**Radio-controlled tracked orchard sprayer**

**Who needs it**
- We hire machines to fruit growers by the day. They want to spray low, close-planted trees without sitting in the drift.
- Hirers drive hard, clean badly and return machines wet with copper and sulphur mixes.

**What it must do**
- Carry 200 L of spray mix (200 kg) and keep it stirred.
- Spray at least 12 L/min at 100 bar to both sides and overhead. Nozzles are aimed by hand and must keep their aim.
- Climb a 30° slope full, and hold there when stopped.
- Travel at 0.9 m/s or more.
- Pump for 4 hours without refuelling or recharging.
- One stop button on the machine ends travel and spraying.

**Limits**
- Length 1,700 mm, width 1,200 mm, height 1,000 mm with its aerial.
- Ground clearance at least 130 mm.
- Mean ground pressure at most 20 kPa when full.
- Empty mass at most 400 kg, for our 750 kg trailers.

**Must fit**
- 48 V travel drive, 4 kW rated in total, as in the rest of our fleet.
- Our charging leads, which end in XT90 plugs.
- Our 25 mm drain hoses.
- A positioning aerial, to be added on top later. Its mount must bear 100 N.

**Life in hire**
- Rain, mud, branches and a hose-down after each job.
- Our mechanics change wearing parts with hand tools.

**Volume and cost**
- 150 machines a year.
- Works cost of €12,000 each, with tooling spread over the first two years.

The designer's answer:

## What 30 degrees asks for

I budget 300 kg empty, but the pieces add up to about 340 kg, so I size for 540 kg full, or 5.3 kN.

- **Climb:** 5,300 × (sin 30° + 0.07 cos 30°) = 2.97 kN. At the belt's 103 mm pitch radius that is 153 N m a side.
- **Turn on the spot:** with friction of 0.7 and 1 m of track on the ground, about 112 N m a side, and 131 with rolling drag.
- **Stone under one wheel of each track:** 2.65 kN on that wheel.
- **Pump:** 110 bar × 25 L/min / 0.85 = 5.4 kW.

Two belts 180 mm wide with 1,000 mm on the ground press with 5,300 / (2 × 0.18 × 1.0) = 14.7 kPa.

## Choices that shape the machine

| Choice | Alternative, at the brief's limits | Why it loses |
|---|---|---|
| Petrol engine with 48 V generator | Battery alone: 6 kW × 4 h = 24 kWh, about 160 kg | It replaces some 47 kg of engine, generator, fuel tank and small battery: about 450 kg empty, over 400 |
| Motors above the axle, with a chain stage | The same 25:1 gearheads straight on the sprockets | 4.24 × 25 × 0.9 = 95 N m, under 153; the track's pull would also load the gearhead's bearings |
| Tank of 1.5 mm stainless sheet | Moulded plastic, 6 mm thick, in the same space | 4.5 mm more wall on 2.2 m² loses 10 L, and it needs a mould |
| Folded covers | Pressed covers | A €20,000 die set (assumed) adds €67 to each of 300 machines |

The tank lies low at the rear, between the tracks; engine, pump and drive balance it in front. Full, the centre of gravity is about 710 mm from the tail. If it is 0.4 m high, a 30° climb moves its line back to about 480 mm, still ahead of the last road wheel at 285 mm.

## From motor to track

Each 2 kW motor gives 4.24 N m at 4,500 rpm. The gearhead and a 13:25 chain stage make 48.1:1. At 85% efficiency that is 173 N m rated and 216 N m peak, against 153 needed. Nine teeth of 72 mm at 94 rpm give 1.01 m/s.

- **Chain:** 216 N m on a 50.7 mm radius pulls 4.3 kN; duplex 08B breaks at about 31 kN.
- **Half shaft, 35 mm, 42CrMo4:** at the inner keyway's end, counted as a 30 mm round, bending of 52 MPa and torsion of 41 MPa combine to 88 MPa.
- **Bearings, 6207:** the inner one carries about 5 kN from the chain, against a dynamic rating of about 25 kN.
- **Brakes:** 5 N m × 48.1 = 240 N m a side; the slope pulls with 136.

Each motor stands on its own plate, which slides 8 mm to tighten its chain.

## Idler, wheels and beam

The sprocket is in front, so driving forward pulls the top run and loads the idler twice: 2 × 2.1 kN, or about 5 kN with preload. An M16 screw pushes the idler's yoke through 60 mm. The 20 mm idler axle sees about 130 MPa, without counting the yoke's bosses.

Six road wheels a side stand 200 mm apart, under one carrier roller. They have no springs, which saves parts and cost but makes the ride hard. Each rim sits over its own 6204 bearing. The folded beam reaches 98 MPa at a wheel slot with 2.65 kN on the rear wheel; the idler's 5 kN, which acts above the beam, can add about 40. The slot's notch and fatigue are still to be worked out.

The frame's 60 × 40 × 2 cross tubes carry the beams. With the machine on two opposite corners, the rear wheel's overhang puts 2.65 × 900 / 700 = 3.4 kN on its foot; 3.4 kN × 106 mm on 5,110 mm³ is 71 MPa.

## Pump, mix and aim

Three XPZ belts turn the pump at 1,420 rpm through an electric clutch. They should carry about 7.1 kW, against 7.0 kW with a service factor of 1.3; the clutch holds 50 N m, against 47. The belts' margin is thin, so their maker must confirm it.

A pump that ended at 100 bar would leave the tips about 8 bar short. Its 25 L/min lose about 3 bar up to the regulator, through hose of 8 mm bore, and the tips' share loses 1 more up to the valves. A valve that feeds three tips takes 2.3 bar at a Kv of 0.25, and the hose of 5 mm bore and the passages 4 mm wide behind it about 2. So pump and regulator are of the 120 bar class: with the regulator set to 107 bar, the pump runs at 110 and leaves about 102 at the tips.

Seven tips pass 7 × 2.1 = 14.7 L/min. The other 10 L/min return through a 5 mm jet at 8.5 m/s and stir the tank. Three solenoid valves switch left, middle and right.

Each nozzle turns on a hollow bolt. A disc spring presses with 390 N on two acetal washers. Even at a friction of 0.1, that holds 0.7 N m; the stem's weight needs about 0.05.

## Heat and petrol

The silencer lies in the right side bay, behind a fire wall. A fan of 0.22 m³/s draws air through the engine bay and over the silencer. If the engine gives off 6 kW, the air warms by about 23 K. The fuel tank is screwed into the deck on a gasket of closed-cell nitrile foam, which keeps out rain and a brief spill; spills must still be wiped off. Petrol would swell EPDM, and a swollen gasket could let petrol down onto the hot engine; nitrile withstands petrol but ages sooner outdoors.

## What each piece is made of

| Pieces | Material | Process | What it asks of the shape |
|---|---|---|---|
| Frame | S235 tube and sheet | Saw, laser, fold, weld | Loose holes under flange bolts |
| Track beams | S235, 3 mm | Laser, fold | One channel each |
| Sprockets; idlers | Cast steel; ductile iron | Sand cast, machine | One outline, 2° draft |
| Road wheels | PA6-GF30 | Injection mould, bore | Even walls, ribs |
| Half shafts | 42CrMo4 | Saw, mill, grind | Near-plain bar, with a distance tube |
| Tank, covers | 304, mostly 1.5 mm | Laser, fold, TIG | Straight bends |
| Nozzle stems, hollow bolts | 304 | Turn, mill | Bar sizes |
| Control box | 5052 aluminium | Laser, fold, TIG | Flat rim for a gasket |

The wheel is the piece that earns a mould: 4,200 wheels in two years carry an assumed €15,000 at €3.60 each.

Engine set, pump, gear motors, tracks, chains, bearings, valves, fuel tank, filler and most electrics are bought.

## Wires and hoses

The 48 V, 20 Ah battery sits on the left, away from the exhaust. Its 16 mm² cores run through a main switch, worked from outside, and the charge controller to the control box in the nose. Most signal leads run on the left, and the pressure line from pump to valves on the right. The stop button's contacts open the contactor, clutch and starter circuits and earth the ignition, whatever the controller does.

## Building and mending

The welded frame takes the drive axle from below, then beams, wheels and tracks. Battery, engine set and exhaust follow; the tank slides in from behind. Spray bars, control box and covers follow, then fuel tank, rails and nozzles.

Strainer and regulator are behind a door with two hand knobs. Changing a chain or drive motor means dropping the axle. Engine service needs the fuel tank or bonnet off.

## Against the brief

The model below still has the old tank height. This holds up its release, because the brief isn't met.

| Target | Verdict |
|---|---|
| 200 L, 200 kg | Load met by the sums for frame and track beams: at most about 138 MPa, before notches and fatigue, against 235 for S235; volume **missed**: about 190 L to the brim. The tank must grow 50 mm taller over its whole length, lifting upper nozzles and deck, whose supports, covers and hoses have to be worked out anew: 0.51 m² × 50 mm adds 25 L, which includes the 5% of free room usual in sprayer tanks, at the cost of room under branches |
| Stirring | To be tested |
| 12 L/min at 100 bar | Flow met by the tips' rating: 14.7; pressure not shown: about 102 bar at the tips by the sums, only 2 over on estimated losses, at the cost of engine power; the pressure left at the tips is to be tested, as is coverage; if it falls short, the hoses must be wider |
| Aim holds | Met by the sums for the stem's weight, but not against branches: about 7 N at the tip can turn it, so it needs a guard or a firmer spring; vibration to be tested |
| 30° climb and hold | Torque met straight uphill: 173 against 153 N m, brakes 240 against 136; a turn on the spot there would take about 250, over the 216 peak: the buyer must be asked whether hirers need it, and if so the drive needs more torque; grip to be tested |
| 0.9 m/s | Met: 1.01 |
| 4 h of pumping | To be tested: 13 L at about 2.8 L/h gives 4.6 h |
| One stop button | Met by its circuit, at the right rear; to be tested |
| Length, width, height | Met: 1,541 mm with idlers fully back, 1,036 and 878, or 928 with the higher deck |
| Clearance 130 mm | Met: about 150, under the chain case |
| 20 kPa, mean | Met: 14.7; with the centre of gravity 75 mm behind the track's middle, about 21 at its rear end |
| 400 kg empty | Met by estimate: 340, over my own budget; to be weighed |
| 48 V, 4 kW | Met: two motors of 2 kW |
| XT90, 25 mm drain | Met: XT90 socket in the nose, 25 mm tail on the drain valve |
| Aerial mount, 100 N | Strength met: 100 N on the 86 mm pedestal puts about 51 MPa in the deck's 3 mm doubler, counted alone, against 210 for 304; its stiffness to be tested |
| Weather, mud and washing | To be tested, also with branches, and with copper and sulphur mixes left on 304, brass and zinc |
| Hand tools | To be tested |
| €12,000 | Not costed, which must be done before release; folded covers and shared casting outlines serve it |

Two more weak spots: on a full 30° climb, tracks and pump take 8.4 kW before losses from an 8 kW engine, so the battery must help; for how long it can has to be worked out. About 1 L of mix stays in the sump after draining, until its floor is sloped to a lower drain.

design.py (build123d, millimetres) builds the pieces and their assembly, and ends with product, the parts list, where each made piece names the folder of its shop programs. Its other words: bodies: what moves as one, the first standing still; joins: how the copies of a body hold; joints: a tree, each at 0 in the pose drawn; stops: copies that meet at the end of a range; couples: gears, screws, belts and cables; rolls: how it runs on the floor; cables: drawn only; order: each copy with the way it comes from, and how far; show: about six seconds of the product at work; along: threaded on before the wire is fixed; carries: the load of its use; yearly: how many are made in a year; spec: the ratings, loads, sizes and flows of such a product; drives: what moves each axis; tools: tool points with their payload. Part 1 of 5:

FILE: design.py
"""Tracked orchard sprayer. x to its right, y forward from the tank's rear face, z up from the floor."""

import math
from functools import cache

from build123d import *


SIDES = (-1, 1)  # left, right
X, Y, Z = Vector(1, 0, 0), Vector(0, 1, 0), Vector(0, 0, 1)
UP = (Align.CENTER, Align.CENTER, Align.MIN)
DOWN = (Align.CENTER, Align.CENTER, Align.MAX)
CUT = Mode.SUBTRACT
PITCH = {3: 0.5, 4: 0.7, 5: 0.8, 6: 1, 8: 1.25, 10: 1.5, 12: 1.75, 16: 2}  # ISO metric coarse
CLEAR = {3: 3.4, 4: 4.5, 5: 5.5, 6: 6.6, 8: 9, 10: 11, 12: 13.5}  # ISO 273 medium
LOOSE = {6: 8.5, 10: 13, 12: 15}  # under flange bolts, to take up the welded frame's tolerance
CLINCH = {3: 4.2, 4: 5.4, 5: 6.4, 6: 8.7}  # holes for self-clinching fasteners
RIVET_HOLE, TAPPING_HOLE = 11, 3.8  # for M8 rivet nuts, and tapping screws 4.8
EDGE = 0.5  # lead-in chamfer of turned pieces
FOAM, FOAM_GAP, FOAM_SPACER = 4.5, 3, (6.2, 10)  # closed-cell foam, nitrile under the fuel tank and EPDM elsewhere, is squeezed by a third; the screws tighten on spacers
SEALING_RING, BONDED_SEAL = (10.2, 13.5, 1), (27, 35, 2.5)  # DIN 7603 for M10, and for G3/4
G34, G38, G14 = (26.441, 1.814), (16.662, 1.337), (13.157, 1.337)  # ISO 228 pipe threads

# Track and wheels
TRACK_X, TRACK_W, TRACK_LINKS = 428, 180, 44
CORD, CARCASS, LUG_H, GUIDE_H = 10, 22, 18, 20  # cords and outer face above the running face; lugs; guide lugs
TRACK_HOLE = (42, 26)
RUN_Z = CARCASS + LUG_H
TEETH, ROOT_R, TIP_R, TOOTH_T, WEB_T, RIM_R = 9, 93, 113, 18, 8, 79
TOOTH_BASE, TOOTH_TIP, CAST_HUB_D, CAST_HUB_L, DRAFT = 34, 15, 62, 59, 2
DRIVE_Y, DRIVE_Z = 1390, 215
IDLER_Y, IDLER_Z = 140, 192
WHEEL_D, RIM_X, RIM_W, WHEEL_WALL, WHEEL_RIB, WHEEL_RIBS = 110, 35, 20, 4, 2.6, 12  # twin rims, moulded in one piece
WHEEL_R = WHEEL_D / 2 - 1  # the rims sink into the rubber
WHEEL_Z = RUN_Z + WHEEL_R
WHEEL_Y = [285 + 200 * k for k in range(6)]
ROLLER_Y = 625
ROLLER_Z = IDLER_Z + (DRIVE_Z - IDLER_Z) * (ROLLER_Y - IDLER_Y) / (DRIVE_Y - IDLER_Y) + ROOT_R - WHEEL_R
SMALL_BEARING, BIG_BEARING = (20, 47, 14), (35, 72, 17)  # 6204, 6207
SMALL_SEAT, BIG_SEAT = SMALL_BEARING[1] - 0.02, BIG_BEARING[1] - 0.02  # N7
WHEEL_SEAT, FREE_SEAT = SMALL_BEARING[1] - 0.1, BIG_BEARING[1] + 0.02  # a press fit in nylon; H7
AXLE_SHOULDER, HUB_SHOULDER = 26, 41  # abutments of a 6204
WHEEL_SEAL, SHAFT_SEAL = (26, 47, 7), (45, 72, 8)  # DIN 3760
HUB_END, BEAM_IN, BEAM_T = 52, 64, 3
BEAM_OUT = BEAM_IN + BEAM_T
HUB_SEAT = HUB_END - SMALL_BEARING[2]
HUB_LIP = HUB_END + WHEEL_SEAL[2] + 1
AXLE_END = BEAM_OUT + 15
JOURNAL = 19.98  # g6: the inner rings stand still, and slide on
WHEEL_AXLE = [(12, -AXLE_END, -BEAM_IN), (JOURNAL, -BEAM_IN, -HUB_SEAT), (AXLE_SHOULDER, -HUB_SEAT, HUB_SEAT), (JOURNAL, HUB_SEAT, BEAM_IN), (12, BEAM_IN, AXLE_END)]
SPACER_D, SPACER_BORE = WHEEL_SEAL[0], 20.2
WHEEL_SPACER = BEAM_IN - HUB_END
BEAM_Y, BEAM_Z = (240, 1320), (74, 158)

# Track tensioner
TAKE_UP = (-25, 35)
FORK_T, YOKE_T, YOKE_H, CROSSHEAD_T, BRIDGE_T = 4, 6, 40, 20, 12
FORK_TOP, FORK_NOTCH, SPANNER_SLOT = IDLER_Z + 52, (72, 285), (20, 58)  # the notch clears the idler and the track's guide lugs: its width and its end
FORK_OUT = BEAM_OUT + FORK_T
YOKE_IN = BEAM_OUT - 0.5 - YOKE_T
IDLER_SEAT = CAST_HUB_L / 2 - SMALL_BEARING[2]
IDLER_SPACER = 2 * IDLER_SEAT
IDLER_THROAT, YOKE_BOSS = IDLER_SEAT - 2, YOKE_IN - CAST_HUB_L / 2 - 0.5  # the throat keeps the spacer in line with the bearings
IDLER_BORE = [(SMALL_SEAT, -CAST_HUB_L / 2, -IDLER_SEAT), (HUB_SHOULDER - 1, -IDLER_SEAT, -IDLER_THROAT), (SPACER_D + 1, -IDLER_THROAT, IDLER_THROAT),
              (HUB_SHOULDER - 1, IDLER_THROAT, IDLER_SEAT), (SMALL_SEAT, IDLER_SEAT, CAST_HUB_L / 2)]
IDLER_SHOULDER = FORK_OUT + 0.5
IDLER_AXLE = [(12, -IDLER_SHOULDER - 15, -IDLER_SHOULDER), (JOURNAL, -IDLER_SHOULDER, IDLER_SHOULDER), (12, IDLER_SHOULDER, IDLER_SHOULDER + 15)]
CROSSHEAD_Y, BRIDGE_Y = IDLER_Y + 191, 405
SCREW_AF, SCREW_HEX = 24, 15
TENSION_SCREW = [(16, -99, -SCREW_HEX), (28, -SCREW_HEX, 0), (12, 0, BRIDGE_T + 16)]

# Frame
FRAME_X, TUBE, WALL, CORNER = 322, 40, 2, 4
FOOT = (112, 130, 6)
FOOT_BOLTS = [(u, v) for u in (-40, 40) for v in (-50, 50)]
FRAME_LOW = BEAM_Z[1] + FOOT[2]
FRAME_TOP = FRAME_LOW + TUBE
FRAME_Z = FRAME_LOW + TUBE / 2
RAIL_X = FRAME_X - TUBE / 2
CROSS_Y, CROSS_W, CROSS_END = (485, 1185), 60, 478
SIDE_RAILS = {"rear": (275, CROSS_Y[0] - CROSS_W / 2), "middle": (CROSS_Y[0] + CROSS_W / 2, CROSS_Y[1] - CROSS_W / 2), "front": (CROSS_Y[1] + CROSS_W / 2, 1310)}
CRUSH_TUBE, CRUSH_HOLE = (20, 4), 20.25  # welded in and dressed flush where the tank's bolts pass through the frame
BEARER_X, BEARER_STUB = (-202, 75), 85  # under the floor, beside the rubber mounts
UPRIGHT, UPRIGHT_Y = 30, (815, CROSS_Y[1])
UPRIGHT_X = FRAME_X - UPRIGHT / 2
LONGERON_H, LONGERON_Y = 25, (185, 1226)
BOW_Z = 590
FLOOR_T, FLOOR_X, FLOOR_Y = 2, 288, (793, 1305)
FLOOR_Z = FRAME_TOP + FLOOR_T
CHEEK_T, CHEEK_FLANGE, RIB_T = 3, 30, 2
CHEEK_X = FRAME_X + CHEEK_T
RIB_Y, RIB_WINDOW, RIB_WINDOW_AT = (295, *UPRIGHT_Y), (80, 160), (390, 498)
SHELF_X, SHELF_Y, SHELF_LIP = 329, 178, 48
PARTITION_Y = 908  # ahead of it the right side bay holds the silencer, behind it the plumbing

# Skin; the sizes are those of its inner face
SKIN, SEAM = 1.5, 1.5
DECK_X, DECK_Z, SIDE_X, SHOULDER_Z, SKIRT_Z = 355, 642, 454, 593, 400
DECK_TOP = DECK_Z + SKIN
LONGERON_LOW = DECK_Z - LONGERON_H
PANEL_X, PANEL_Z, COWL_Y = 335, 511, 163
PANEL_Y = COWL_Y - (DECK_Z - PANEL_Z)  # 45 degrees
SEAM_Y, TONGUE_X, TONGUE_Y = (214, 756), 286, 250
SLOPE_Y, SLOPE_ANGLE, NOSE_Y, NOSE_X, NOSE_LOW = 1230, 25, 1508, 326, 196
FALL = math.tan(math.radians(SLOPE_ANGLE))
CORNER_Y = SLOPE_Y + (DECK_Z - SHOULDER_Z) / FALL
NOSE_TOP = DECK_Z - (NOSE_Y - SLOPE_Y) * FALL
PANEL = Plane((0, PANEL_Y, PANEL_Z), X, (0, -1, 1))  # y runs up the nozzle panel
SLOPE = Plane((0, SLOPE_Y, DECK_Z), X, (0, FALL, 1))  # y runs down the front slope
WINDOWS = [(-280, 111, 90), (-125, 111, 90), (0, 133, 108), (125, 111, 90), (280, 111, 90)]  # x, up the panel, width
WINDOW_H, WINDOW_R, TRIM, TRIM_T = 70, 20, 5, 1.5
TAB_X, TAB_W, TAB_Y = 250, 28, 11
ARCH = (52, 378, 131)  # over the side nozzle: along the corner, height of the centre, radius
SKIRT_SCREW_Z = 432
SKIRT_SCREWS = {"cowl": (195,), "middle": (730,), "bonnet": (1075,)}
CORNER_SCREW = 168  # along the front corner
HATCH, HATCH_OPENING, HATCH_Y = (550, 264), (500, 248), 142
BROW, BROW_R = 9, 30  # the slope's lip over the nose plate
HATCH_SCREWS = [(s * 263, HATCH_Y + v * 112) for s in SIDES for v in SIDES]
SLOPE_SCREWS = [(s * 200, 283) for s in SIDES]
HANDLE_X, HANDLE_Y, HANDLE_SPAN = 200, 150, 100
NOSE_SCREW_X, NOSE_SCREW_Z = 307, (214, 375, 493)
NOSE_SCREWS = [(s * NOSE_SCREW_X, z) for s in SIDES for z in NOSE_SCREW_Z] + [(0, NOSE_SCREW_Z[0]), (0, NOSE_SCREW_Z[2])]
SLOT_X, SLOT_STEP, SLOT_W, SLOT_LOW, SLOT_TOP, SLOT_DROP = 27, 39.5, 15, 237, 362, 9.5
LAMP_X, LAMP_Z, LAMP, LAMP_EARS = 198, 446, (112, 52), 66
NOSE_NOTCH, NOSE_NOTCH_X = (24, 4), (95, 240)
CHARGE_AT, CHARGE_EARS = (215, 366), 20
LID_Y, LID_D, LID_THREAD, LID_TURN = 515, 430, 380, 17
COLLAR_D, COLLAR_PCD, COLLAR_TOP = 404, 424, 650
FUEL_Y, FUEL_FLANGE, FUEL_FLANGE_T, FUEL_CORNER, FUEL_TRIM, FUEL_CROWN = 1004, (550, 394), 2, 28, 4, 1700
FUEL_TIERS = [(500, 344, 47, 40, 14, 12), (512, 230, 54, 36, 17, 9), (464, 170, 60, 40, 24, 7)]  # width, length, height, corner, draft, blend
FUEL_PAN, FUEL_OPENING, FUEL_WALL, FUEL_OUTLET = (476, 320, 55), (484, 328), 0.8, (-200, 900)
FUEL_SCREWS = [(s * x, v * y) for s in SIDES for v in SIDES for x, y in ((80, 183), (261, 150))]
CAP_Y, CAP_NECK, FUEL_GAUGE = 1045, 56, (160, 1030)
AERIAL_Y, AERIAL_TOP = 783, 878
BEZEL_Y, BEZEL = 960, (36, 72)  # round the main switch
STOP_AT, KEY_AT = (255, 545), (255, 485)  # stop button and key switch at the rear of the right side
DOOR_AT, DOOR, DOOR_OPENING, DOOR_KNOB_Y = (519, 517), (446, 144), (394, 124), (308, 730)  # service door in the right side
VENT, VENT_AT, VENT_STEP, VENTS = (56, 10), (953, 455), (63, 15), (5, 9)  # outlet of the cooling air in the right side
TOP_RAIL_X, TOP_RAIL, TOP_RAIL_Z, KNEE_Y, KNEE_ANGLE = 312, 30, 700, (203, 1215), 24
RAIL_ENDS = {"rear": 52, "front": 150}
POST_Y, POST_FOOT = (237, 1120), (42, 3)
RAIL_SLEEVE, SLEEVE_HOLE = (12, 1.5), 12.5  # carries the bolt's load through the rail
RAIL_HOLES = (385, 555, 920)
PEDESTAL_Y, PEDESTAL, PEDESTAL_H, PEDESTAL_TOP, PEDESTAL_FOOT = 210, 50, 77, (88, 68, 4), (60, 5)
DOUBLER = (400, 56, 3)  # under the pedestal
PEDESTAL_SCREWS = [(s * 12, s * 12) for s in SIDES]

# Tank; the sizes are those of its outer face
TANK_X, TANK_Y, TANK_TOP, LEDGE_Z, STEP_Y = 325, 790, 610, 500, 265
UNDERCUT, SUMP_Y, PAD_T = ((0, 308), (50, 156)), 250, 3
TANK_LOW = FRAME_TOP + PAD_T
TANK_IN = TANK_X - SKIN
BAFFLE_Y, FILLER_D = (355, 720), 360
LUG_X, LUG_W, LUG_LEG, LUG_HOLE = 120, 50, 42, 23
SOCKET = [(32, -24, 0), (38, 0, 2.5)]  # only its flange stands outside, so that the tank slides into the frame
SOCKET_BORE = [(20.2, -24, -18), (24.7, -18, -12.5), (G34[0], -12.5, 2.5)]
SIDE_SOCKETS = {"outlet": (TANK_X, 335, 555), "return": (TANK_X, 500, 464)}
FRONT_SOCKETS = {"level": (-248, TANK_Y, 245), "drain": (200, SUMP_Y, 176)}
PIPE_D, PIPE_R, PIPE_START = 20, 60, 32  # the two tubes in the tank
PICKUP_LEAN, PICKUP_LEG = 23, 360
JET_TURN, JET_LEG, JET_BORE = 34, 50, 5  # the bypass leaves along the floor, through the rear baffle toward the sump
JET_DROP = SIDE_SOCKETS["return"][2] - TANK_LOW - SKIN - PIPE_D / 2

# Spray bars and nozzles
BAR_D, BAR_WALL, BAR_Y, BAR_Z, BAR_R, BAR_START, LEG_X, LEG_Z = 16, 2.5, 146, 595, 48, 32, 392, 418
BAR_TAIL = 18
NOZZLE_Y, BALL_D, BALL_W, WASHER_T, STEM_D, STEM_L, STEM_BORE = 104, 28, 18, 1.5, 15, 85, 9
BOSS_Y = NOZZLE_Y + BALL_W / 2 + WASHER_T
BOSS_D, BOSS_L, BOSS_THREAD, BOSS_BORE = 23, 45, 13, 9  # M10 x 1
STEM_EYE, SWIVEL_WASHER = 14, (14.2, 21)
DISC_T, DISC_FREE, DISC_FITTED = 0.6, 1.2, 0.8  # the disc spring presses with 390 N
HOLLOW_AF, HOLLOW_GRIP = 17, BALL_W + 2 * WASHER_T + DISC_FITTED
HOLLOW_SHOULDER, HOLLOW_MIDDLE = SEALING_RING[2] - HOLLOW_GRIP, -DISC_FITTED - WASHER_T - BALL_W / 2  # the shoulder is tightened on a copper ring, so that the bolt stays when its stem is turned
HOLLOW_BOLT = [(10, HOLLOW_SHOULDER - 11, HOLLOW_SHOULDER), (STEM_EYE - 0.05, HOLLOW_SHOULDER, 0), (20, 0, 8)]
O_RING, O_RING_OFF, GROOVE_D, GROOVE_W = (11.5, 1.5), 6.5, 11.6, 2  # squeezed by a fifth
HOLLOW_WAIST, HOLLOW_BORE, HOLLOW_PORT = (GROOVE_D, HOLLOW_MIDDLE - 3, HOLLOW_MIDDLE + 3), 4, 3
HOLLOW_GROOVES = [(GROOVE_D, z - GROOVE_W / 2, z + GROOVE_W / 2) for z in (HOLLOW_MIDDLE - O_RING_OFF, HOLLOW_MIDDLE + O_RING_OFF)]
HOLLOW_RELIEF = (8.5, HOLLOW_SHOULDER - GROOVE_W, HOLLOW_SHOULDER)
STOP_T, STOP_DROP = 8, BALL_D / 2 + 1  # a finger under each side nozzle keeps its tip out of the track
SIDE_STOP = math.floor(180 - math.degrees(math.atan2(STOP_T / 2, STOP_DROP) + math.asin(STEM_D / 2 / math.hypot(STOP_T / 2, STOP_DROP))))
# x, z, angle from upright as set, and the angles at which the stem meets an edge
NOZZLES = [(-278, BAR_Z, -22, (-85, 85)), (-128, BAR_Z, -9, (-85, 85)), (0, BAR_Z + 11, -5, (-91, 91)), (128, BAR_Z, 38, (-85, 82)), (278, BAR_Z, 72, (-85, 85)),
           (-LEG_X, LEG_Z, -20, (-SIDE_STOP, -20)), (LEG_X, LEG_Z, 20, (20, SIDE_STOP))]
STAND_X, STAND_T, STAND_W, STAND_STUD = (-215, -90, 72, 205), 3, 36, (22, 28)
STAY_STUD_X, STUD_L = 300, 16
BLOCK, UNION_THREAD, NIPPLE_L, NIPPLE_THREAD = 45, 9, 21, 8
BLOCK_PORTS = [(-9.5, -7), (0, NOZZLES[2][1] - BAR_Z), (9.5, -7)]  # x and z of the feeds to the left bar, the middle nozzle and the right bar
BANK_Y, BANK_Z, BANK_PITCH, BANK_TOP, BANK_X = 222, LEDGE_Z + 17, 72, LEDGE_Z + 45, (-90, 144)  # section valves
BANK_STUDS = [(x, BANK_Y + 28) for x in (-50, 86)]

# Track drive; z runs outward from the middle of the case, x up to the motor
CHAIN_PITCH, CHAIN_LINKS, CHAIN_ROLLER, CHAIN_TEETH, CHAIN_HUB = 12.7, 40, 8.51, (25, 13), 40  # 08B-2
CHAIN_ROWS, CHAIN_TOOTH = 13.92, 7
CHAIN_WHEEL_Z = 15.5  # leaves 8 between the heads of the two shaft bolts
CHAIN_Z = CHAIN_WHEEL_Z + (CHAIN_ROWS + CHAIN_TOOTH) / 2
CHAIN_R = [CHAIN_PITCH / 2 / math.sin(math.pi / n) for n in CHAIN_TEETH]
MOTOR_X, MOTOR_TRAVEL, GEARHEAD_RATIO = 131, (-2, 6), 25  # each motor slides up on its own plate to tighten its chain
CASE_IN, BAND_T, PLATE_Z, PLATE_T, PLATE_W = 61, 3, 60, 5, 164
GASKET_T, GASKET_GAP = 2, 1.6  # squeezed by a fifth
BAND_W = 2 * (PLATE_Z - GASKET_GAP)
PLATE_OUT = PLATE_Z + PLATE_T
MOTOR_PLATE, MOTOR_WINDOW, MOTOR_SLOTS = (128, 120), 76, [(s * 48, v * 46) for s in SIDES for v in SIDES]
MOTOR_FACE, MOTOR_MIDDLE, MOTOR_SLIDE = PLATE_OUT + PLATE_T, MOTOR_X + sum(MOTOR_TRAVEL) / 2, MOTOR_TRAVEL[1] - MOTOR_TRAVEL[0]
MOTOR_STUDS = [(MOTOR_MIDDLE + x, y) for x, y in MOTOR_SLOTS]
CASE_BOLTS = [(MOTOR_X / 2 + x, s * 72) for x in (-91, 0, 91) for s in SIDES]  # outside the gaskets, in spacer tubes
CASE_SPACER = (12, 1.5)
CASE_PLUG_X, CASE_BOSS = -46, (18, 8)  # the oil stands to this plug: the chain dips, and pilots and screws stay above it
PEEP_X, PEEP_D = 20, 50  # a finger feels both chains' slack through this hole
HOUSING_PCD, HOUSING_PILOT, MOTOR_PCD, MOTOR_PILOT = 98, 82, 85, 60
SLEEVE_D, SLEEVE_WALL, SLEEVE_Z = 60, 3, (PLATE_Z + 39, 350)
INNER_SEAT, OUTER_SEAT = PLATE_Z + BIG_BEARING[2], 366
SPROCKET_Z = TRACK_X - CAST_HUB_L / 2
INNER_HOUSING = [(HOUSING_PILOT - 0.05, PLATE_Z, PLATE_OUT), (114, PLATE_OUT, PLATE_OUT + 10), (82, PLATE_OUT + 10, PLATE_OUT + 18), (SLEEVE_D, PLATE_OUT + 18, SLEEVE_Z[0]), (53.6, SLEEVE_Z[0], SLEEVE_Z[0] + 6)]
INNER_FLOOR = INNER_SEAT + 1.5  # the inner bearing floats in its seat: the outer one locates the shaft
INNER_BORE = [(FREE_SEAT, PLATE_Z, INNER_FLOOR), (62, INNER_FLOOR, INNER_FLOOR + 2), (46, INNER_FLOOR + 2, SLEEVE_Z[0] + 6)]
OUTER_END = 395
OUTER_HOUSING = [(53.6, SLEEVE_Z[1] - 6, SLEEVE_Z[1]), (SLEEVE_D, SLEEVE_Z[1], 358), (83, 358, OUTER_END)]
OUTER_BORE = [(46, SLEEVE_Z[1] - 6, OUTER_SEAT - 2), (62, OUTER_SEAT - 2, OUTER_SEAT), (BIG_SEAT, OUTER_SEAT, OUTER_END)]
FLANGE, FLANGE_BOLTS = (88, 126, 10), [(s * 30, v * 49) for s in SIDES for v in SIDES]
SHAFT_END = SPROCKET_Z + CAST_HUB_L
SHAFT_D, END_THREAD, SHAFT_TUBE = 35, 24, (42, 2.5)
BEARING_END = OUTER_SEAT + BIG_BEARING[2]
CIRCLIP_T, CIRCLIP_GROOVE = 2.5, (75, 2.65)  # DIN 472, 72
HUB_FIT, BEARING_FIT = SHAFT_D - 0.035, SHAFT_D + 0.01  # f7, k5
HALF_SHAFT = [(HUB_FIT, CHAIN_WHEEL_Z + 1, PLATE_Z), (BEARING_FIT, PLATE_Z, INNER_SEAT + 2), (SHAFT_D + 1, INNER_SEAT + 2, OUTER_SEAT - 2), (BEARING_FIT, OUTER_SEAT - 2, BEARING_END), (HUB_FIT, BEARING_END, SHAFT_END - 1)]
KEYS = {"chain wheel": (10, 8, 36, 5, 17.5, CHAIN_WHEEL_Z + 20), "sprocket": (10, 8, 50, 5, 17.5, TRACK_X), "pinion": (8, 7, 36, 4, 12.5, CHAIN_WHEEL_Z + 21)}  # DIN 6885: width, height, length, depth, shaft radius, middle
KEY_FORMS = {"chain wheel": "B", "sprocket": "A", "pinion": "A"}  # B has square ends, and lies in a keyway that is open to the shaft's end
COLLAR_OUT, COLLAR_BORE, END_WASHER = SHAFT_SEAL[0], 35.1, 4
INNER_COLLAR, SEAL_COLLAR = PLATE_Z - CHAIN_WHEEL_Z - CHAIN_HUB, SPROCKET_Z - BEARING_END

# Engine, pump and battery
MOUNT_H, MOUNT_STUD, POWER_T = 30, 23, 4
POWER_Z = FLOOR_Z + MOUNT_H + POWER_T
ENGINE_Y, ENGINE_Z, PUMP_Y, PUMP_Z, PULLEYS = 965, 374, 1230, 336, (71, 180)
BELTS, BELT_STEP, INNER_BELT_X = 3, 12, 148  # the grooves are ISO 4183 SPZ
BELT_X = [INNER_BELT_X + BELT_STEP * k for k in range(BELTS)]
PULLEY_X = (BELT_X[0] - 9, BELT_X[-1] + 9)
MOUNTS = [(-172, 875), (105, 875), (-172, 1075), (105, 1075), (45, 1278)]
ENGINE_BOLTS = [(x, ENGINE_Y + s * 60) for x in (-140, -40) for s in SIDES]
PUMP_BOLTS = [(x, PUMP_Y + y) for x in (12, 108) for y in (-100, 15)]
PUMP_SLOT = 28
EXHAUST_AT, EXHAUST_D, EXHAUST_X, EXHAUST_HOLE = (1130, 485), 32, (45, 175, 319), 66  # the joints: manifold to bellows, bellows to pipe, pipe to silencer
SILENCER_AT, SILENCER, TAIL_PIPE_Y = (384, 1100, 495), (80, 205, 130), 1270  # in the right side bay, behind the fire wall and outside the fuel tank's plan
SILENCER_SCREWS = [(SILENCER_AT[0], y) for y in (SILENCER_AT[1] - 14, SILENCER_AT[1] + SILENCER[1] + 14)]
FAN_AT, FAN, FAN_HOLE, FAN_EARS = (1000, 505), (172, 150, 51), 144, 81  # draws the engine bay's air through the fire wall, and blows it over the silencer
BATTERY_AT, BATTERY = (-391, 555), (90, 360, 150)  # on the left shelf, under the middle cover and away from the engine's heat
BATTERY_SCREWS = [(BATTERY_AT[0], BATTERY_AT[1] + s * 197) for s in SIDES]
SHIELD_Z, SHIELD_SCREWS = (385, 606), [(s * UPRIGHT_X, z) for s in SIDES for z in (420, 555)]
CHARGER_AT, CHARGER = (BATTERY_AT[0], 1090), (100, 150, 60)
CHARGER_SCREWS = [(CHARGER_AT[0], CHARGER_AT[1] + s * 84) for s in SIDES]
BREAKER, BREAKER_SEAT, BREAKER_EARS, BRACKET_T = (54, 80, 50), -70, 48, 2  # its seat lies so far under the left shoulder

# Plumbing behind the service door
SUCTION_X, PRESSURE_X, PRESSURE_Z = 400, 362, 432
REGULATOR_Y, GAUGE_AT = (630, 720), (648, 490)
REGULATOR_SCREWS = [(PRESSURE_X + 33, y) for y in (REGULATOR_Y[0] + 12, REGULATOR_Y[1] - 12)]

# Control box
BOX_X, BOX_END, BOX_Y, BOX_Z, BOX_T, BOX_LIP, BOX_LID_T = 300, 228, (1263, 1433), (447, 528), 2, 20, 3
BOX_FLOOR = BOX_Z[0] + BOX_T
BOX_SCREWS = [(s * 291, y) for s in SIDES for y in (1283, 1413)]
LID_SCREWS = [(105 * k, y + s * 10) for k in range(-2, 3) for s, y in zip(SIDES, BOX_Y)]  # all are reached through the hatch, and the lid comes out there
GLAND_Y = 1284
MOTOR_GLAND_X, SUPPLY_GLAND_X, POLE_Y = 208, -174, {"plus": GLAND_Y, "minus": 1317}
POWER_GLANDS = [(s * MOTOR_GLAND_X, GLAND_Y) for s in SIDES] + [(SUPPLY_GLAND_X, y) for y in POLE_Y.values()]
SIGNAL_GLANDS = {"charger": (-142, 1279), "valve": (-120, 1279), "stop": (-98, 1279), "key": (-76, 1279), "aerial": (-142, 1305), "level": (-120, 1305), "lamps": (-98, 1305), "engine": (-76, 1305),
                 "clutch": (118, GLAND_Y), "fan": (MOTOR_GLAND_X, 1318)}
DRIVER_AT, DRIVER, SINK_H, SINK_BASE, FIN_STEP = [(s * 172, 1380) for s in SIDES], (104, 84, 56), 25, 5, 12  # each driver is screwed through the floor to a heat sink in the nose's draught
DRIVER_HOLES = [(s * 3.5 * FIN_STEP, v * 32) for s in SIDES for v in SIDES]
# middle, size, and half the distance between the two screws
DEVICES = {"Contactor": ((78, 1392), (52, 48, 62), 33), "Fuse block": ((70, 1297), (36, 56, 66), 25), "Converter": ((-10, 1294), (58, 48, 28), 36), "Receiver": ((160, 1294), (30, 46, 16), 22)}
BOARD_AT, BOARD, BOARD_T, STANDOFF = (-38, 1376), (140, 96), 1.6, 10
BOARD_HOLES = [(s * 65, v * 43) for s in SIDES for v in SIDES] + [(0, -30), (0, 43)]
# keyed sockets round the board's edge
TERMINALS = {"level": (-54, -41), "valve": (-37.5, -41), "lamps": (-23, -41), "engine": (-7, -41), "supply": (11, -41), "stop": (27, -41), "clutch": (43, -41),
             "receiver": (63, -28), "right driver": (63, -10), "contactor": (63, 10), "left driver": (-63, 0), "charger": (-63, -22)}


# Modelling helpers. Those that add or cut work in the BuildPart that calls them.

def spot(at, axis, toward=None):
    """A place whose z points along axis."""
    axis = Vector(axis).normalized()
    toward = Vector(toward) if toward is not None else (Y if abs(axis.X) > 0.9 else X)
    return Plane(at, toward - axis * toward.dot(axis), axis).location


def polar(d, count, start=45):
    return [(d / 2 * math.cos(a), d / 2 * math.sin(a)) for a in (math.radians(start + 360 * k / count) for k in range(count))]


def block(x, y, z, r=0, mode=Mode.ADD):
    """A block between the limits x, y and z, its upright edges rounded by r."""
    (x0, x1), (y0, y1), (z0, z1) = sorted(x), sorted(y), sorted(z)
    with BuildSketch(Plane.XY.offset(z0)) as plan:
        with Locations(((x0 + x1) / 2, (y0 + y1) / 2)):
            RectangleRounded(x1 - x0, y1 - y0, r) if r else Rectangle(x1 - x0, y1 - y0)
    extrude(plan.sketch, z1 - z0, dir=Z, mode=mode)


def rod(d, at, axis, length, mode=Mode.ADD):
    with Locations(spot(at, axis)):
        Cylinder(d / 2, length, align=UP, mode=mode)


def hexagon(across, at, axis, length, mode=Mode.ADD):
    with BuildSketch(Plane(spot(at, axis))) as plan:
        RegularPolygon(across / 2, 6, major_radius=False)
    extrude(plan.sketch, length, dir=Vector(axis).normalized(), mode=mode)


def pierce(d, points, axis=Z, reach=8):
    """Round holes that reach as far to each side of their points."""
    with Locations(*[spot(p, axis) for p in points]):
        Cylinder(d / 2, 2 * reach, mode=CUT)


def blind_hole(d, at, axis, depth):
    """A drilled hole with the drill's point beyond its depth."""
    rod(d, at, axis, depth, CUT)
    with Locations(spot(at, axis) * Pos(0, 0, depth)):
        Cone(d / 2, 0, 0.3 * d, align=UP, mode=CUT)


def window(plane, points, size, r, reach=8):
    """Rounded windows or slots through a wall."""
    with BuildSketch(plane) as plan:
        with Locations(*points):
            if 2 * r < min(size):
                RectangleRounded(*size, r)
            else:
                SlotOverall(max(size), min(size), rotation=0 if size[0] > size[1] else 90)
    extrude(plan.sketch, reach, both=True, mode=CUT)


def plate(corners, t, plane=Plane.XY, r=0):
    """A flat plate with these corners."""
    with BuildSketch(plane) as plan:
        Polygon(*corners, align=None)
        if r:
            fillet(plan.vertices(), r)
    extrude(plan.sketch, t, dir=plane.z_dir)


def fold(facets, t, side, r=None):
    """Bent sheet. Facets are the corners of its flats on one face; each later one hangs on an edge of an earlier one. The metal lies toward side from the first."""
    r, facets = r or t, [[Vector(p) for p in f] for f in facets]
    edges = [list(zip(f, f[1:] + f[:1])) for f in facets]
    turns = [sum((a.cross(b) for a, b in e), Vector()).normalized() for e in edges]
    inward = [[n.cross(b - a).normalized() for a, b in e] for n, e in zip(turns, edges)]
    normals, setback, bends = [turns[0] * math.copysign(1, turns[0].dot(Vector(side)))], {}, []

    def shared(first, second):
        along = (first[1] - first[0]).normalized()
        marks = sorted((p - first[0]).dot(along) for p in second)
        return all((p - first[0]).cross(along).length < 1e-4 for p in second) and min(marks[1], (first[1] - first[0]).length) - max(marks[0], 0) > 1

    for j in range(1, len(facets)):
        i, a, b = next((i, a, b) for i in range(j) for a, e in enumerate(edges[i]) for b, f in enumerate(edges[j]) if shared(e, f))
        onward, flange = -inward[i][a], inward[j][b]
        angle, axis, outer = onward.get_angle(flange), onward.cross(flange).normalized(), flange.dot(normals[i]) > 0
        normals.append(normals[i].rotate(Axis((0, 0, 0), axis), angle))
        setback[i, a] = setback[j, b] = (r + t * outer) * math.tan(math.radians(angle / 2))
        bends.append((i, a, j, b, angle, axis, r + t if outer else -r))
    for i, facet in enumerate(facets):
        for k, corner in enumerate(facet):
            before = (k - 1) % len(facet)
            u, v, p, q = inward[i][before], inward[i][k], setback.get((i, before), 0), setback.get((i, k), 0)
            facet[k] = corner + (u * (p - q * u.dot(v)) + v * (q - p * u.dot(v))) / (1 - u.dot(v) ** 2)
        extrude(Face(Wire.make_polygon(facet)), t, dir=normals[i])
    for i, a, j, b, angle, axis, centre in bends:
        spans = [sorted(facets[m][(k + n) % len(facets[m])].dot(axis) for n in (0, 1)) for m, k in ((i, a), (j, b))]
        p, q = (facets[i][a] + axis * (s - facets[i][a].dot(axis)) for s in (max(spans[0][0], spans[1][0]), min(spans[0][1], spans[1][1])))
        revolve(Face(Wire.make_polygon([p, q, q + normals[i] * t, p + normals[i] * t])), Axis(p + normals[i] * centre, axis), angle)


def strip(section, plane, start, end):
    """The facets of a strip that is bent to this section on a plane, between two distances from it."""
    return [[plane.from_local_coords((*p, z)) for p, z in ((a, start), (b, start), (b, end), (a, end))] for a, b in zip(section, section[1:])]


def contour(steps, bore=False):
    """Radius and z of the corners of steps (diameter, from, to). Corners that face an end are chamfered."""
    sign, points = -1 if bore else 1, []
    for k, (d, z0, z1) in enumerate(steps):
        for z, way, other in ((z0, 1, k - 1), (z1, -1, k + 1)):
            rise = sign * (d - steps[other][0]) / 2 if 0 <= other < len(steps) else 2 * EDGE
            corner = [(d / 2 - sign * EDGE, z), (d / 2, z + way * EDGE)] if rise > 1.5 * EDGE else [(d / 2, z)]
            points += corner[::way]
    return points


def turned(steps, bore=None):
    """A turned body about z."""
    inside = contour(bore, True) if bore else [(0, steps[0][1]), (0, steps[-1][2])]
    with BuildSketch(Plane.XZ) as section:
        Polygon(*contour(steps), *inside[::-1], align=None)
    revolve(section.sketch, Axis.Z)


def groove(d, z0, z1, outside=60):
    with BuildSketch(Plane.XZ) as section:
        Polygon((d / 2, z0), (outside, z0), (outside, z1), (d / 2, z1), align=None)
    revolve(section.sketch, Axis.Z, mode=CUT)


def relief(d, pitch, shoulder, way):
    """Diameter and ends of the groove in which a thread runs out before its shoulder."""
    return (d - 1.5 * pitch, *sorted((shoulder, shoulder + way * 3)))


def tube(w, h, length, start=0, wall=WALL):
    """Rectangular tube along z."""
    with BuildSketch(Plane.XY.offset(start)) as section:
        RectangleRounded(w, h, CORNER)
        RectangleRounded(w - 2 * wall, h - 2 * wall, CORNER - wall, mode=CUT)
    extrude(section.sketch, length)


def loop(wheels, grow=0):
    """The line of a band round wheels (x, y, radius), which are listed anticlockwise. It starts where the band meets the first."""
    pairs = list(zip(wheels, wheels[1:] + wheels[:1]))
    leave = [math.atan2(b[1] - a[1], b[0] - a[0]) - math.acos((a[2] - b[2]) / math.dist(a[:2], b[:2])) for a, b in pairs]
    on = lambda w, angle: Vector(w[0] + (w[2] + grow) * math.cos(angle), w[1] + (w[2] + grow) * math.sin(angle))
    edges = []
    for k, (a, b) in enumerate(pairs):
        wrap = (leave[k] - leave[k - 1]) % math.tau
        edges += [Edge.make_three_point_arc(on(a, leave[k - 1]), on(a, leave[k] - wrap / 2), on(a, leave[k])), Edge.make_line(on(a, leave[k]), on(b, leave[k]))]
    return edges


def along(edges, distance):
    """The place at a distance along a loop: x onward, y inward."""
    distance %= sum(e.length for e in edges)
    for edge in edges:
        if distance <= edge.length:
            return spot(edge @ (distance / edge.length), Z, edge % (distance / edge.length))
        distance -= edge.length


def band(wheels, inner, outer, z0, z1):
    extrude(Face(Wire(loop(wheels, outer)), [Wire(loop(wheels, inner))]).moved(Pos(0, 0, z0)), z1 - z0, dir=Z)


# Skin

def hoop(deck, rear, front, shoulder_front=None):
    """Facets of a cover: the deck with these corners, both shoulders and both sides."""
    facets, low = [[(x, y, DECK_Z) for x, y in deck]], shoulder_front or front
    for s in SIDES:
        facets.append([(s * DECK_X, rear, DECK_Z), (s * DECK_X, front, DECK_Z), (s * SIDE_X, low, SHOULDER_Z), (s * SIDE_X, rear, SHOULDER_Z)])
        facets.append([(s * SIDE_X, rear, SHOULDER_Z), (s * SIDE_X, low, SHOULDER_Z), (s * SIDE_X, low, SKIRT_Z), (s * SIDE_X, rear, SKIRT_Z)])
    return facets


def both_halves(right):
    return right + [(-x, y) for x, y in right[::-1]]


def skirt_screws(cover):
    return [(s * SIDE_X, y, SKIRT_SCREW_Z) for s in SIDES for y in SKIRT_SCREWS[cover]]


def front_corner(s):
    """The plane of a front corner: x along it to the nose, z outward."""
    onward = Vector(s * (NOSE_X - SIDE_X), NOSE_Y - CORNER_Y).normalized()
    return Plane((s * SIDE_X, CORNER_Y, SKIRT_SCREW_Z), onward, onward.cross(Z) * s)


def on(plane, points, z=0):
    return [plane.from_local_coords((*p, z)) for p in points]


SHOULDER = Plane((-(DECK_X + SIDE_X) / 2, BEZEL_Y, (DECK_Z + SHOULDER_Z) / 2), (SIDE_X - DECK_X, 0, DECK_Z - SHOULDER_Z), (SHOULDER_Z - DECK_Z, 0, SIDE_X - DECK_X))
NOSE = Plane((0, NOSE_Y, 0), -X, Y)  # seen from ahead: x to the machine's left, y up
FLANK = Plane.YZ.offset(SIDE_X)  # the right side: x forward, y up
DOOR_KNOBS = [(y, DOOR_AT[1]) for y in DOOR_KNOB_Y]


def make_cowl_hoop():
    with BuildPart() as cowl:
        deck = both_halves([(DECK_X, COWL_Y), (DECK_X, SEAM_Y[0]), (TONGUE_X, SEAM_Y[0]), (TONGUE_X, TONGUE_Y)])
        fold(hoop(deck, COWL_Y, SEAM_Y[0]), SKIN, Z)
        pierce(LOOSE[6], skirt_screws("cowl"), X)
        pierce(CLEAR[5], [(x, PEDESTAL_Y + y, DECK_Z) for x, y in PEDESTAL_SCREWS])
    return cowl.part


def make_deck_doubler():
    w, depth, t = DOUBLER
    with BuildPart() as doubler:
        block((-w / 2, w / 2), (-depth / 2, depth / 2), (0, t), 8)
        pierce(CLEAR[5], PEDESTAL_SCREWS)
    return doubler.part


def make_nozzle_panel():
    drop = PANEL_Z - LEDGE_Z
    foot = PANEL_Y - drop
    with BuildPart() as panel:
        right = [(TAB_X - TAB_W / 2, PANEL_Y), (TAB_X - TAB_W / 2, foot), (TAB_X + TAB_W / 2, foot), (TAB_X + TAB_W / 2, PANEL_Y), (PANEL_X, PANEL_Y), (DECK_X, COWL_Y)]
        tabs = [[(s * TAB_X + u * TAB_W / 2, y, LEDGE_Z) for u, y in ((-1, foot), (1, foot), (1, 2), (-1, 2))] for s in SIDES]
        fold([[(x, y, PANEL_Z + y - PANEL_Y) for x, y in both_halves(right)], *tabs], SKIN, PANEL.z_dir)
        for x, y, w in WINDOWS:
            window(PANEL, [(x, y)], (w, WINDOW_H), WINDOW_R)
        pierce(CLEAR[6], [(s * TAB_X, TAB_Y, LEDGE_Z) for s in SIDES], reach=3)
    return panel.part


def rear_corner(s):
    tip, top, shoulder = Vector(s * PANEL_X, PANEL_Y, PANEL_Z), Vector(s * DECK_X, COWL_Y, DECK_Z), Vector(s * SIDE_X, COWL_Y, SHOULDER_Z)
    onward = Vector(shoulder.X - tip.X, shoulder.Y - tip.Y).normalized()
    with BuildPart() as corner:
        fold([[tip, top, shoulder], [tip, shoulder, (shoulder.X, COWL_Y, SKIRT_Z), (tip.X, PANEL_Y, SKIRT_Z)]], SKIN, Z)
        pierce(2 * ARCH[2], [Vector(tip.X, tip.Y, ARCH[1]) + onward * ARCH[0]], onward.cross(Z))
    return corner.part


def make_left_corner():
    return rear_corner(-1)


def make_right_corner():
    with BuildPart() as corner:
        add(mirror(rear_corner(-1), Plane.YZ, mode=Mode.PRIVATE))
    return corner.part


def make_middle_cover():
    rear = SEAM_Y[0] + SEAM
    with BuildPart() as cover:
        deck = both_halves([(TONGUE_X + SEAM, TONGUE_Y + SEAM), (TONGUE_X + SEAM, rear), (DECK_X, rear), (DECK_X, SEAM_Y[1])])
        fold(hoop(deck, rear, SEAM_Y[1]), SKIN, Z)
        pierce(COLLAR_D + 4, [(0, LID_Y, DECK_Z)])
        pierce(18, [(s * TOP_RAIL_X, POST_Y[0], DECK_Z) for s in SIDES])  # round the rivet nuts
        pierce(LOOSE[6], skirt_screws("middle"), X)
        window(FLANK, [DOOR_AT], DOOR_OPENING, 12)
        pierce(CLINCH[6], on(FLANK, DOOR_KNOBS), X)
        pierce(22.3, on(FLANK, [STOP_AT, KEY_AT]), X)
    return cover.part


def make_service_door():
    with BuildPart() as door:
        block(*[(middle - size / 2, middle + size / 2) for middle, size in zip(DOOR_AT, DOOR)], (0, SKIN), 12)
        pierce(CLEAR[6], DOOR_KNOBS)
        pierce(58, [GAUGE_AT])  # the gauge is read through this
    return door.part


def make_door_knob():  # DIN 6336
    with BuildPart() as knob:
        rod(32, (0, 0, 10), Z, 11)
        fillet(knob.edges().group_by(Axis.Z)[-1], 4)
        pierce(9.6, polar(36, 7), reach=30)
        rod(12, (0, 0, 0), Z, 10)
        shank(6, 12)
    return knob.part


def make_bonnet_hoop():
    rear = SEAM_Y[1] + SEAM
    with BuildPart() as bonnet:
        fold(hoop(both_halves([(DECK_X, rear), (DECK_X, SLOPE_Y)]), rear, SLOPE_Y, CORNER_Y), SKIN, Z)
        window(Plane.XY.offset(DECK_Z), [(0, FUEL_Y)], FUEL_OPENING, 30)
        pierce(CLINCH[5], [(x, FUEL_Y + y, DECK_Z) for x, y in FUEL_SCREWS])
        pierce(18, [(s * TOP_RAIL_X, POST_Y[1], DECK_Z) for s in SIDES])
        pierce(10.2, [(0, AERIAL_Y, DECK_Z)])
        pierce(LOOSE[6], skirt_screws("bonnet"), X)
        window(SHOULDER, [(0, 0)], BEZEL, 2)
        window(FLANK, [(VENT_AT[0] + i * VENT_STEP[0], VENT_AT[1] + k * VENT_STEP[1]) for i in range(VENTS[0]) for k in range(VENTS[1])], VENT, VENT[1] / 2)
        notch = EXHAUST_D + 20
        window(FLANK, [(TAIL_PIPE_Y, SKIRT_Z)], (notch, 2 * (EXHAUST_AT[1] - SKIRT_Z) + notch), notch / 2)  # the bonnet lifts off over the tail pipe
    return bonnet.part


def make_front_slope():
    heights = {SLOPE_Y: DECK_Z, CORNER_Y: SHOULDER_Z, NOSE_Y: NOSE_TOP}
    with BuildPart() as slope:
        face = [(x, y, heights[y]) for x, y in both_halves([(DECK_X, SLOPE_Y), (SIDE_X, CORNER_Y), (NOSE_X, NOSE_Y)])]
        corners = [[(s * SIDE_X, CORNER_Y, SHOULDER_Z), (s * NOSE_X, NOSE_Y, NOSE_TOP), (s * NOSE_X, NOSE_Y, SKIRT_Z), (s * SIDE_X, CORNER_Y, SKIRT_Z)] for s in SIDES]
        fold([face, *corners], SKIN, Z)
        edge = SLOPE.to_local_coords(Vector(0, NOSE_Y, NOSE_TOP)).Y
        with BuildSketch(SLOPE) as lip:
            Polygon(*both_halves([(NOSE_X - 4, edge - 4), (NOSE_X - 4, edge), (NOSE_X - 4 - 1.5 * BROW, edge + BROW)]), align=None)
            fillet(lip.vertices().group_by(Axis.Y)[-1], BROW_R)
        extrude(amount=SKIN, dir=SLOPE.z_dir)
        window(SLOPE, [(0, HATCH_Y)], HATCH_OPENING, 15)
        pierce(CLINCH[6], on(SLOPE, HATCH_SCREWS), SLOPE.z_dir)
        pierce(LOOSE[6], on(SLOPE, SLOPE_SCREWS), SLOPE.z_dir)
        for s in SIDES:
            pierce(LOOSE[6], on(front_corner(s), [(CORNER_SCREW, 0)]), front_corner(s).z_dir)
    return slope.part


HANDLE_SCREWS = [(s * HANDLE_X, HANDLE_Y + v * HANDLE_SPAN / 2) for s in SIDES for v in SIDES]


def make_hatch():
    with BuildPart() as hatch:
        block((-HATCH[0] / 2, HATCH[0] / 2), (HATCH_Y - HATCH[1] / 2, HATCH_Y + HATCH[1] / 2), (0, SKIN), 8)
        pierce(CLEAR[6], HATCH_SCREWS + HANDLE_SCREWS)
    return hatch.part


LAMP_SCREWS = [(s * LAMP_X + v * LAMP_EARS, LAMP_Z) for s in SIDES for v in SIDES]
CHARGE_SCREWS = [(-CHARGE_AT[0] + s * CHARGE_EARS, CHARGE_AT[1]) for s in SIDES]


def make_nose_plate():
    with BuildPart() as nose:
        block((-CHEEK_X, CHEEK_X), (NOSE_LOW, NOSE_TOP - 1), (0, SKIN), 3)
        for k in range(7):
            top = SLOT_TOP - k * SLOT_DROP
            window(Plane.XY, [(s * (SLOT_X + k * SLOT_STEP), (top + SLOT_LOW) / 2) for s in SIDES], (SLOT_W, top - SLOT_LOW), SLOT_W / 2)
        window(Plane.XY, [(s * LAMP_X, LAMP_Z) for s in SIDES], (LAMP[0] - 8, LAMP[1] - 8), 4)
        window(Plane.XY, [(-CHARGE_AT[0], CHARGE_AT[1])], (26, 18), 3)
        window(Plane.XY, [(x, NOSE_LOW) for x in NOSE_NOTCH_X], (NOSE_NOTCH[0], 2 * NOSE_NOTCH[1]), 2)
        pierce(CLINCH[4], LAMP_SCREWS + CHARGE_SCREWS)
        pierce(LOOSE[6], NOSE_SCREWS)
        pierce(14, [(0, LAMP_Z)])  # an empty mounting for an option
        pierce(CLEAR[4], [(s * 15, LAMP_Z) for s in SIDES])
    return nose.part

def fuel_shell(inset):
    """The fuel tank as a solid: a drafted pan under the flange, and over it a crown that rises in tiers. With inset, the room inside it."""
    with BuildPart() as shape:
        with BuildSketch(Plane.XY.offset(FUEL_FLANGE_T)):
            RectangleRounded(FUEL_PAN[0] - 2 * inset, FUEL_PAN[1] - 2 * inset, 36 - inset)
        extrude(amount=inset - FUEL_PAN[2], taper=6)
        fillet(shape.edges().group_by(Axis.Z)[0], 14 - inset)
        for w, length, height, r, draft, blend in FUEL_TIERS:
            with BuildPart(mode=Mode.PRIVATE) as tier:
                with BuildSketch(Plane.XY.offset(FUEL_FLANGE_T)):
                    RectangleRounded(w - 2 * inset, length - 2 * inset, r - inset)
                extrude(amount=height, taper=draft)
                with Locations(Pos(0, 0, height - FUEL_CROWN) * Rot(90, 0, 90)):
                    Sphere(FUEL_CROWN - inset, rotation=(0, 0, 180), mode=Mode.INTERSECT)
                fillet(tier.faces().filter_by(GeomType.SPHERE).edges().filter_by(lambda e: e.center().Z < height - 1), blend - inset)
            add(tier.part)
    return shape.part


def fuel_flange(grow, z0, z1, mode=Mode.ADD):
    block(*[(-v / 2 - grow, v / 2 + grow) for v in FUEL_FLANGE], (z0, z1), FUEL_CORNER + grow, mode)


CAP_Z, GAUGE_Z = FUEL_TIERS[-1][2] + 2, FUEL_TIERS[-1][2] - 5  # above the tank's flange
CAP_AT, FUEL_GAUGE_AT, FUEL_TAP = ((x, y - FUEL_Y) for x, y in ((0, CAP_Y), FUEL_GAUGE, FUEL_OUTLET))
FUEL_TAP_Z = FUEL_FLANGE_T - FUEL_PAN[2] - 16


def make_fuel_tank():  # a generator's tank: two steel pressings, seam welded at the flange
    with BuildPart() as tank:
        fuel_flange(0, 0, FUEL_FLANGE_T)
        add(fuel_shell(0))
        rod(CAP_NECK, (*CAP_AT, CAP_Z + 6), -Z, 20)
        block((FUEL_GAUGE_AT[0] - 16, FUEL_GAUGE_AT[0] + 16), (FUEL_GAUGE_AT[1] - 36, FUEL_GAUGE_AT[1] + 36), (GAUGE_Z - 12, GAUGE_Z), 8)
        rod(14, (*FUEL_TAP, FUEL_TAP_Z), Z, 20)  # outlet with a self-sealing coupling
        add(fuel_shell(FUEL_WALL), mode=CUT)
        pierce(CAP_NECK - 8, [(*CAP_AT, CAP_Z)], reach=15)
        pierce(5, [(*FUEL_TAP, FUEL_TAP_Z)], reach=22)
        pierce(CLEAR[5], FUEL_SCREWS, reach=4)
    return tank.part


def make_fuel_tank_trim():
    with BuildPart() as trim:
        fuel_flange(TRIM_T, -TRIM_T, FUEL_FLANGE_T + TRIM_T)
        fillet(trim.edges().group_by(Axis.Z)[-1], 1.2)
        fuel_flange(-FUEL_TRIM, -5, 5, CUT)
        fuel_flange(0, 0, FUEL_FLANGE_T, CUT)
    return trim.part


def make_fuel_tank_gasket():
    with BuildPart() as gasket:
        fuel_flange(-FUEL_TRIM, 0, FOAM)
        window(Plane.XY, [(0, 0)], [v + 6 for v in FUEL_OPENING], 33)
        pierce(FOAM_SPACER[1], FUEL_SCREWS)
    return gasket.part


def make_fuel_gauge():
    with BuildPart() as gauge:
        block((-13, 13), (-33, 33), (0, 5), 6)
        block((-7, 7), (-24, 24), (3, 5), 4, CUT)
    return gauge.part


def make_fuel_cap():
    with BuildPart() as cap:
        Cylinder(46, 10, align=UP)
        fillet(cap.edges().group_by(Axis.Z)[-1], 5)
        rod(CAP_NECK, (0, 0, 0), Z, 6, CUT)
    return cap.part


def window_trim(w, h=WINDOW_H, t=SKIN):
    with BuildPart() as trim:
        block((-w / 2 - TRIM, w / 2 + TRIM), (-h / 2 - TRIM, h / 2 + TRIM), (-TRIM_T, t + TRIM_T), WINDOW_R + TRIM)
        window(Plane.XY, [(0, 0)], (w - 2 * TRIM_T, h - 2 * TRIM_T), WINDOW_R - TRIM_T)
        fillet(trim.edges().group_by(Axis.Z)[-1], 1)
        with BuildSketch():
            Rectangle(2 * w, 2 * h)
            RectangleRounded(w, h, WINDOW_R, mode=CUT)
        extrude(amount=t, mode=CUT)
    return trim.part


def make_window_trim():
    return window_trim(WINDOWS[0][2])


def make_wide_trim():
    return window_trim(WINDOWS[2][2])


def make_rib_trim():  # keeps hose and harness off the rib's edge
    return window_trim(*RIB_WINDOW, RIB_T)


EDGE_TRIMS = (2 * TAB_X - TAB_W - 2, PANEL_X - TAB_X - TAB_W / 2 - 5)


def edge_trim(length):
    with BuildPart() as trim:
        block((-length / 2, length / 2), (-3, TRIM), (-TRIM_T, SKIN + TRIM_T))
        fillet(trim.edges().filter_by(Axis.X), 1)
        block((-length, length), (0, 2 * TRIM), (0, SKIN), mode=CUT)
    return trim.part


def make_long_trim():
    return edge_trim(EDGE_TRIMS[0])


def make_short_trim():
    return edge_trim(EDGE_TRIMS[1])


def make_handle():
    reach, height, bar = HANDLE_SPAN / 2, 34, 10
    with BuildPart() as handle:
        with BuildSketch(Plane.YZ):
            with BuildLine():
                FilletPolyline((-reach - 9, 0), (-reach - 3, height), (reach + 3, height), (reach + 9, 0), radius=20)
                FilletPolyline((reach - 9, 0), (reach - 12, height - bar), (12 - reach, height - bar), (9 - reach, 0), radius=10)
                for s in SIDES:
                    Line((s * (reach - 9), 0), (s * (reach + 9), 0))
            make_face()
        extrude(amount=8.5, both=True)
        fillet(handle.edges().filter_by(lambda e: abs(e.center().X) > 8 and e.center().Z > 1), 3)
        pierce(6, [(0, s * reach) for s in SIDES], reach=13)
    return handle.part


# Top rails and pedestal

MITRE = KNEE_ANGLE / 2
POST_H = TOP_RAIL_Z - TOP_RAIL / 2 - DECK_TOP - POST_FOOT[1]


def mitred(length, ends):
    """Rail tube along z, x up; its ends are square or fall back underneath to meet the next."""
    with BuildPart() as rail:
        tube(TOP_RAIL, TOP_RAIL, length + 20, -10)
        split(bisect_by=Plane((0, 0, 0), z_dir=Z.rotate(Axis.Y, ends[0])))
        split(bisect_by=Plane((0, 0, length), z_dir=(-Z).rotate(Axis.Y, -ends[1])))
    return rail.part


def make_top_rail():
    with BuildPart() as rail:
        add(mitred(KNEE_Y[1] - KNEE_Y[0], (MITRE, MITRE)))
        pierce(CLEAR[8], [(0, 0, y - KNEE_Y[0]) for y in POST_Y], X, TOP_RAIL)
        pierce(SLEEVE_HOLE, [(-TOP_RAIL / 2, 0, y - KNEE_Y[0]) for y in POST_Y], X)
        pierce(CLEAR[8], [(TOP_RAIL / 2, 0, y - KNEE_Y[0]) for y in RAIL_HOLES], X)  # for cross bars
    return rail.part


def make_rail_tail():
    return mitred(RAIL_ENDS["rear"], (MITRE, 0))


def make_rail_nose():
    return mitred(RAIL_ENDS["front"], (MITRE, 0))


def make_post():
    with BuildPart() as post:
        tube(TOP_RAIL, TOP_RAIL, POST_H)
    return post.part


def make_rail_sleeve():
    return pipe(*RAIL_SLEEVE, POST_H + TOP_RAIL - WALL)


def make_post_foot():
    with BuildPart() as foot:
        block(*[(-POST_FOOT[0] / 2, POST_FOOT[0] / 2)] * 2, (0, POST_FOOT[1]), 3)
        pierce(CLEAR[8], [(0, 0)])
    return foot.part


def make_pedestal_tube():
    with BuildPart() as column:
        tube(PEDESTAL, PEDESTAL, PEDESTAL_H)
    return column.part


def make_pedestal_foot():
    with BuildPart() as foot:
        block(*[(-PEDESTAL_FOOT[0] / 2, PEDESTAL_FOOT[0] / 2)] * 2, (0, PEDESTAL_FOOT[1]), 3)
        pierce(5, PEDESTAL_SCREWS)
    return foot.part


def make_pedestal_top():
    w, depth, t = PEDESTAL_TOP
    with BuildPart() as top:
        block((-w / 2, w / 2), (-depth / 2, depth / 2), (0, t), 4)
        window(Plane.XY, [(0, 0)], (PEDESTAL - 10, PEDESTAL - 10), 3)
        pierce(CLEAR[5], [(s * (w / 2 - 9), v * (depth / 2 - 10)) for s in SIDES for v in SIDES])
    return top.part


# Tank

TANK_BACK = [(STEP_Y, TANK_TOP - SKIN), (STEP_Y, LEDGE_Z), (0, LEDGE_Z), *UNDERCUT, (SUMP_Y, UNDERCUT[1][1])]
TANK_FLOOR = [(SUMP_Y, UNDERCUT[1][1] + SKIN), (SUMP_Y, TANK_LOW), (TANK_Y, TANK_LOW), (TANK_Y, TANK_TOP - SKIN)]
COLLAR_SCREWS = polar(COLLAR_PCD, 8, 22.5)
STUDS = [(s * TAB_X, TAB_Y) for s in SIDES] + [(x + STAND_STUD[0], BAR_Y + STAND_STUD[1]) for x in STAND_X] + [(s * STAY_STUD_X, BAR_Y + STAND_STUD[1]) for s in SIDES] + BANK_STUDS


def make_tank_back():
    with BuildPart() as back:
        fold(strip(TANK_BACK, Plane.YZ, -TANK_IN, TANK_IN), SKIN, Y)
        pierce(6.2, [(x, y, LEDGE_Z) for x, y in STUDS], reach=3)
    return back.part


def make_tank_floor():
    with BuildPart() as floor:
        fold(strip(TANK_FLOOR, Plane.YZ, -TANK_IN, TANK_IN), SKIN, -Y)
        pierce(SOCKET[0][0] + 0.3, FRONT_SOCKETS.values(), Y, 4)
    return floor.part


def make_tank_top():
    with BuildPart() as top:
        block((-TANK_IN, TANK_IN), (STEP_Y - LID_Y, TANK_Y - LID_Y), (0, SKIN))
        pierce(FILLER_D, [(0, 0)])
        pierce(6.2, COLLAR_SCREWS)
    return top.part


def make_tank_side():
    with BuildPart() as side:
        plate([(STEP_Y, TANK_TOP), *TANK_BACK[1:], *TANK_FLOOR[1:3], (TANK_Y, TANK_TOP)], SKIN, r=2)
    return side.part


def make_right_tank_side():
    with BuildPart() as side:
        add(make_tank_side())
        pierce(SOCKET[0][0] + 0.3, [p[1:] for p in SIDE_SOCKETS.values()])
    return side.part


def make_baffle():
    high = 270
    with BuildPart() as baffle:
        block((-TANK_IN, TANK_IN), (0, high), (0, SKIN))
        pierce(140, [(x, high / 2 + 15) for x in (-240, -80, 80, 240)])
        window(Plane.XY, [(x, 0) for x in (-240, 0, 240)], (100, 50), 25)  # the floor drains through these
    return baffle.part


def make_tank_lug():
    with BuildPart() as lug:
        fold(strip([(LUG_LEG, 0), (0, 0), (0, LUG_LEG)], Plane.YZ, -LUG_W / 2, LUG_W / 2), PAD_T, Z, 4)
        pierce(LOOSE[10], [(0, LUG_HOLE)])
    return lug.part


PAD_L = TANK_Y - SIDE_RAILS["rear"][0] - 10


def make_tank_pad():
    with BuildPart() as pad:
        block((-15, 15), (-PAD_L / 2, PAD_L / 2), (0, PAD_T), 3)
    return pad.part


def make_tank_socket():  # G3/4
    with BuildPart() as socket:
        turned(SOCKET, SOCKET_BORE)
    return socket.part


def tank_pipe(*legs):
    """A tube that leaves its socket toward -x, and goes on along these legs."""
    corners = [Vector(), Vector(-PIPE_START - PIPE_R, 0, 0)]
    for leg in legs:
        corners.append(corners[-1] + leg)
    with BuildPart() as piece:
        with BuildLine() as path:
            FilletPolyline(*corners, radius=PIPE_R)
        with BuildSketch(Plane.YZ):
            Circle(PIPE_D / 2)
            Circle(PIPE_D / 2 - SKIN, mode=CUT)
        sweep(path=path.line)
    return piece.part


PICKUP_WAY, JET_WAY = (-Z).rotate(Axis.X, -PICKUP_LEAN), (-X).rotate(Axis.Z, JET_TURN)
JET = [(PIPE_D - 2 * SKIN - 0.15, -7, 0), (PIPE_D, 0, 5)]


def make_pickup_tube():  # from the outlet down into the sump
    return tank_pipe(PICKUP_WAY * (PIPE_R + PICKUP_LEG))


def make_jet_tube():
    return tank_pipe(-Z * JET_DROP, JET_WAY * (PIPE_R + JET_LEG))


def make_jet():  # stirs the tank with the bypass: 10 L/min at 8.5 m/s while all nozzles spray
    with BuildPart() as jet:
        turned(JET)
        pierce(JET_BORE, [(0, 0)])
    return jet.part


COLLAR_LOW = TANK_TOP + FOAM_GAP


def make_collar_gasket():
    with BuildPart() as gasket:
        Cylinder(COLLAR_PCD / 2 + 10, FOAM, align=UP)
        pierce(FILLER_D + 4, [(0, 0)])
        pierce(FOAM_SPACER[1], COLLAR_SCREWS)
    return gasket.part
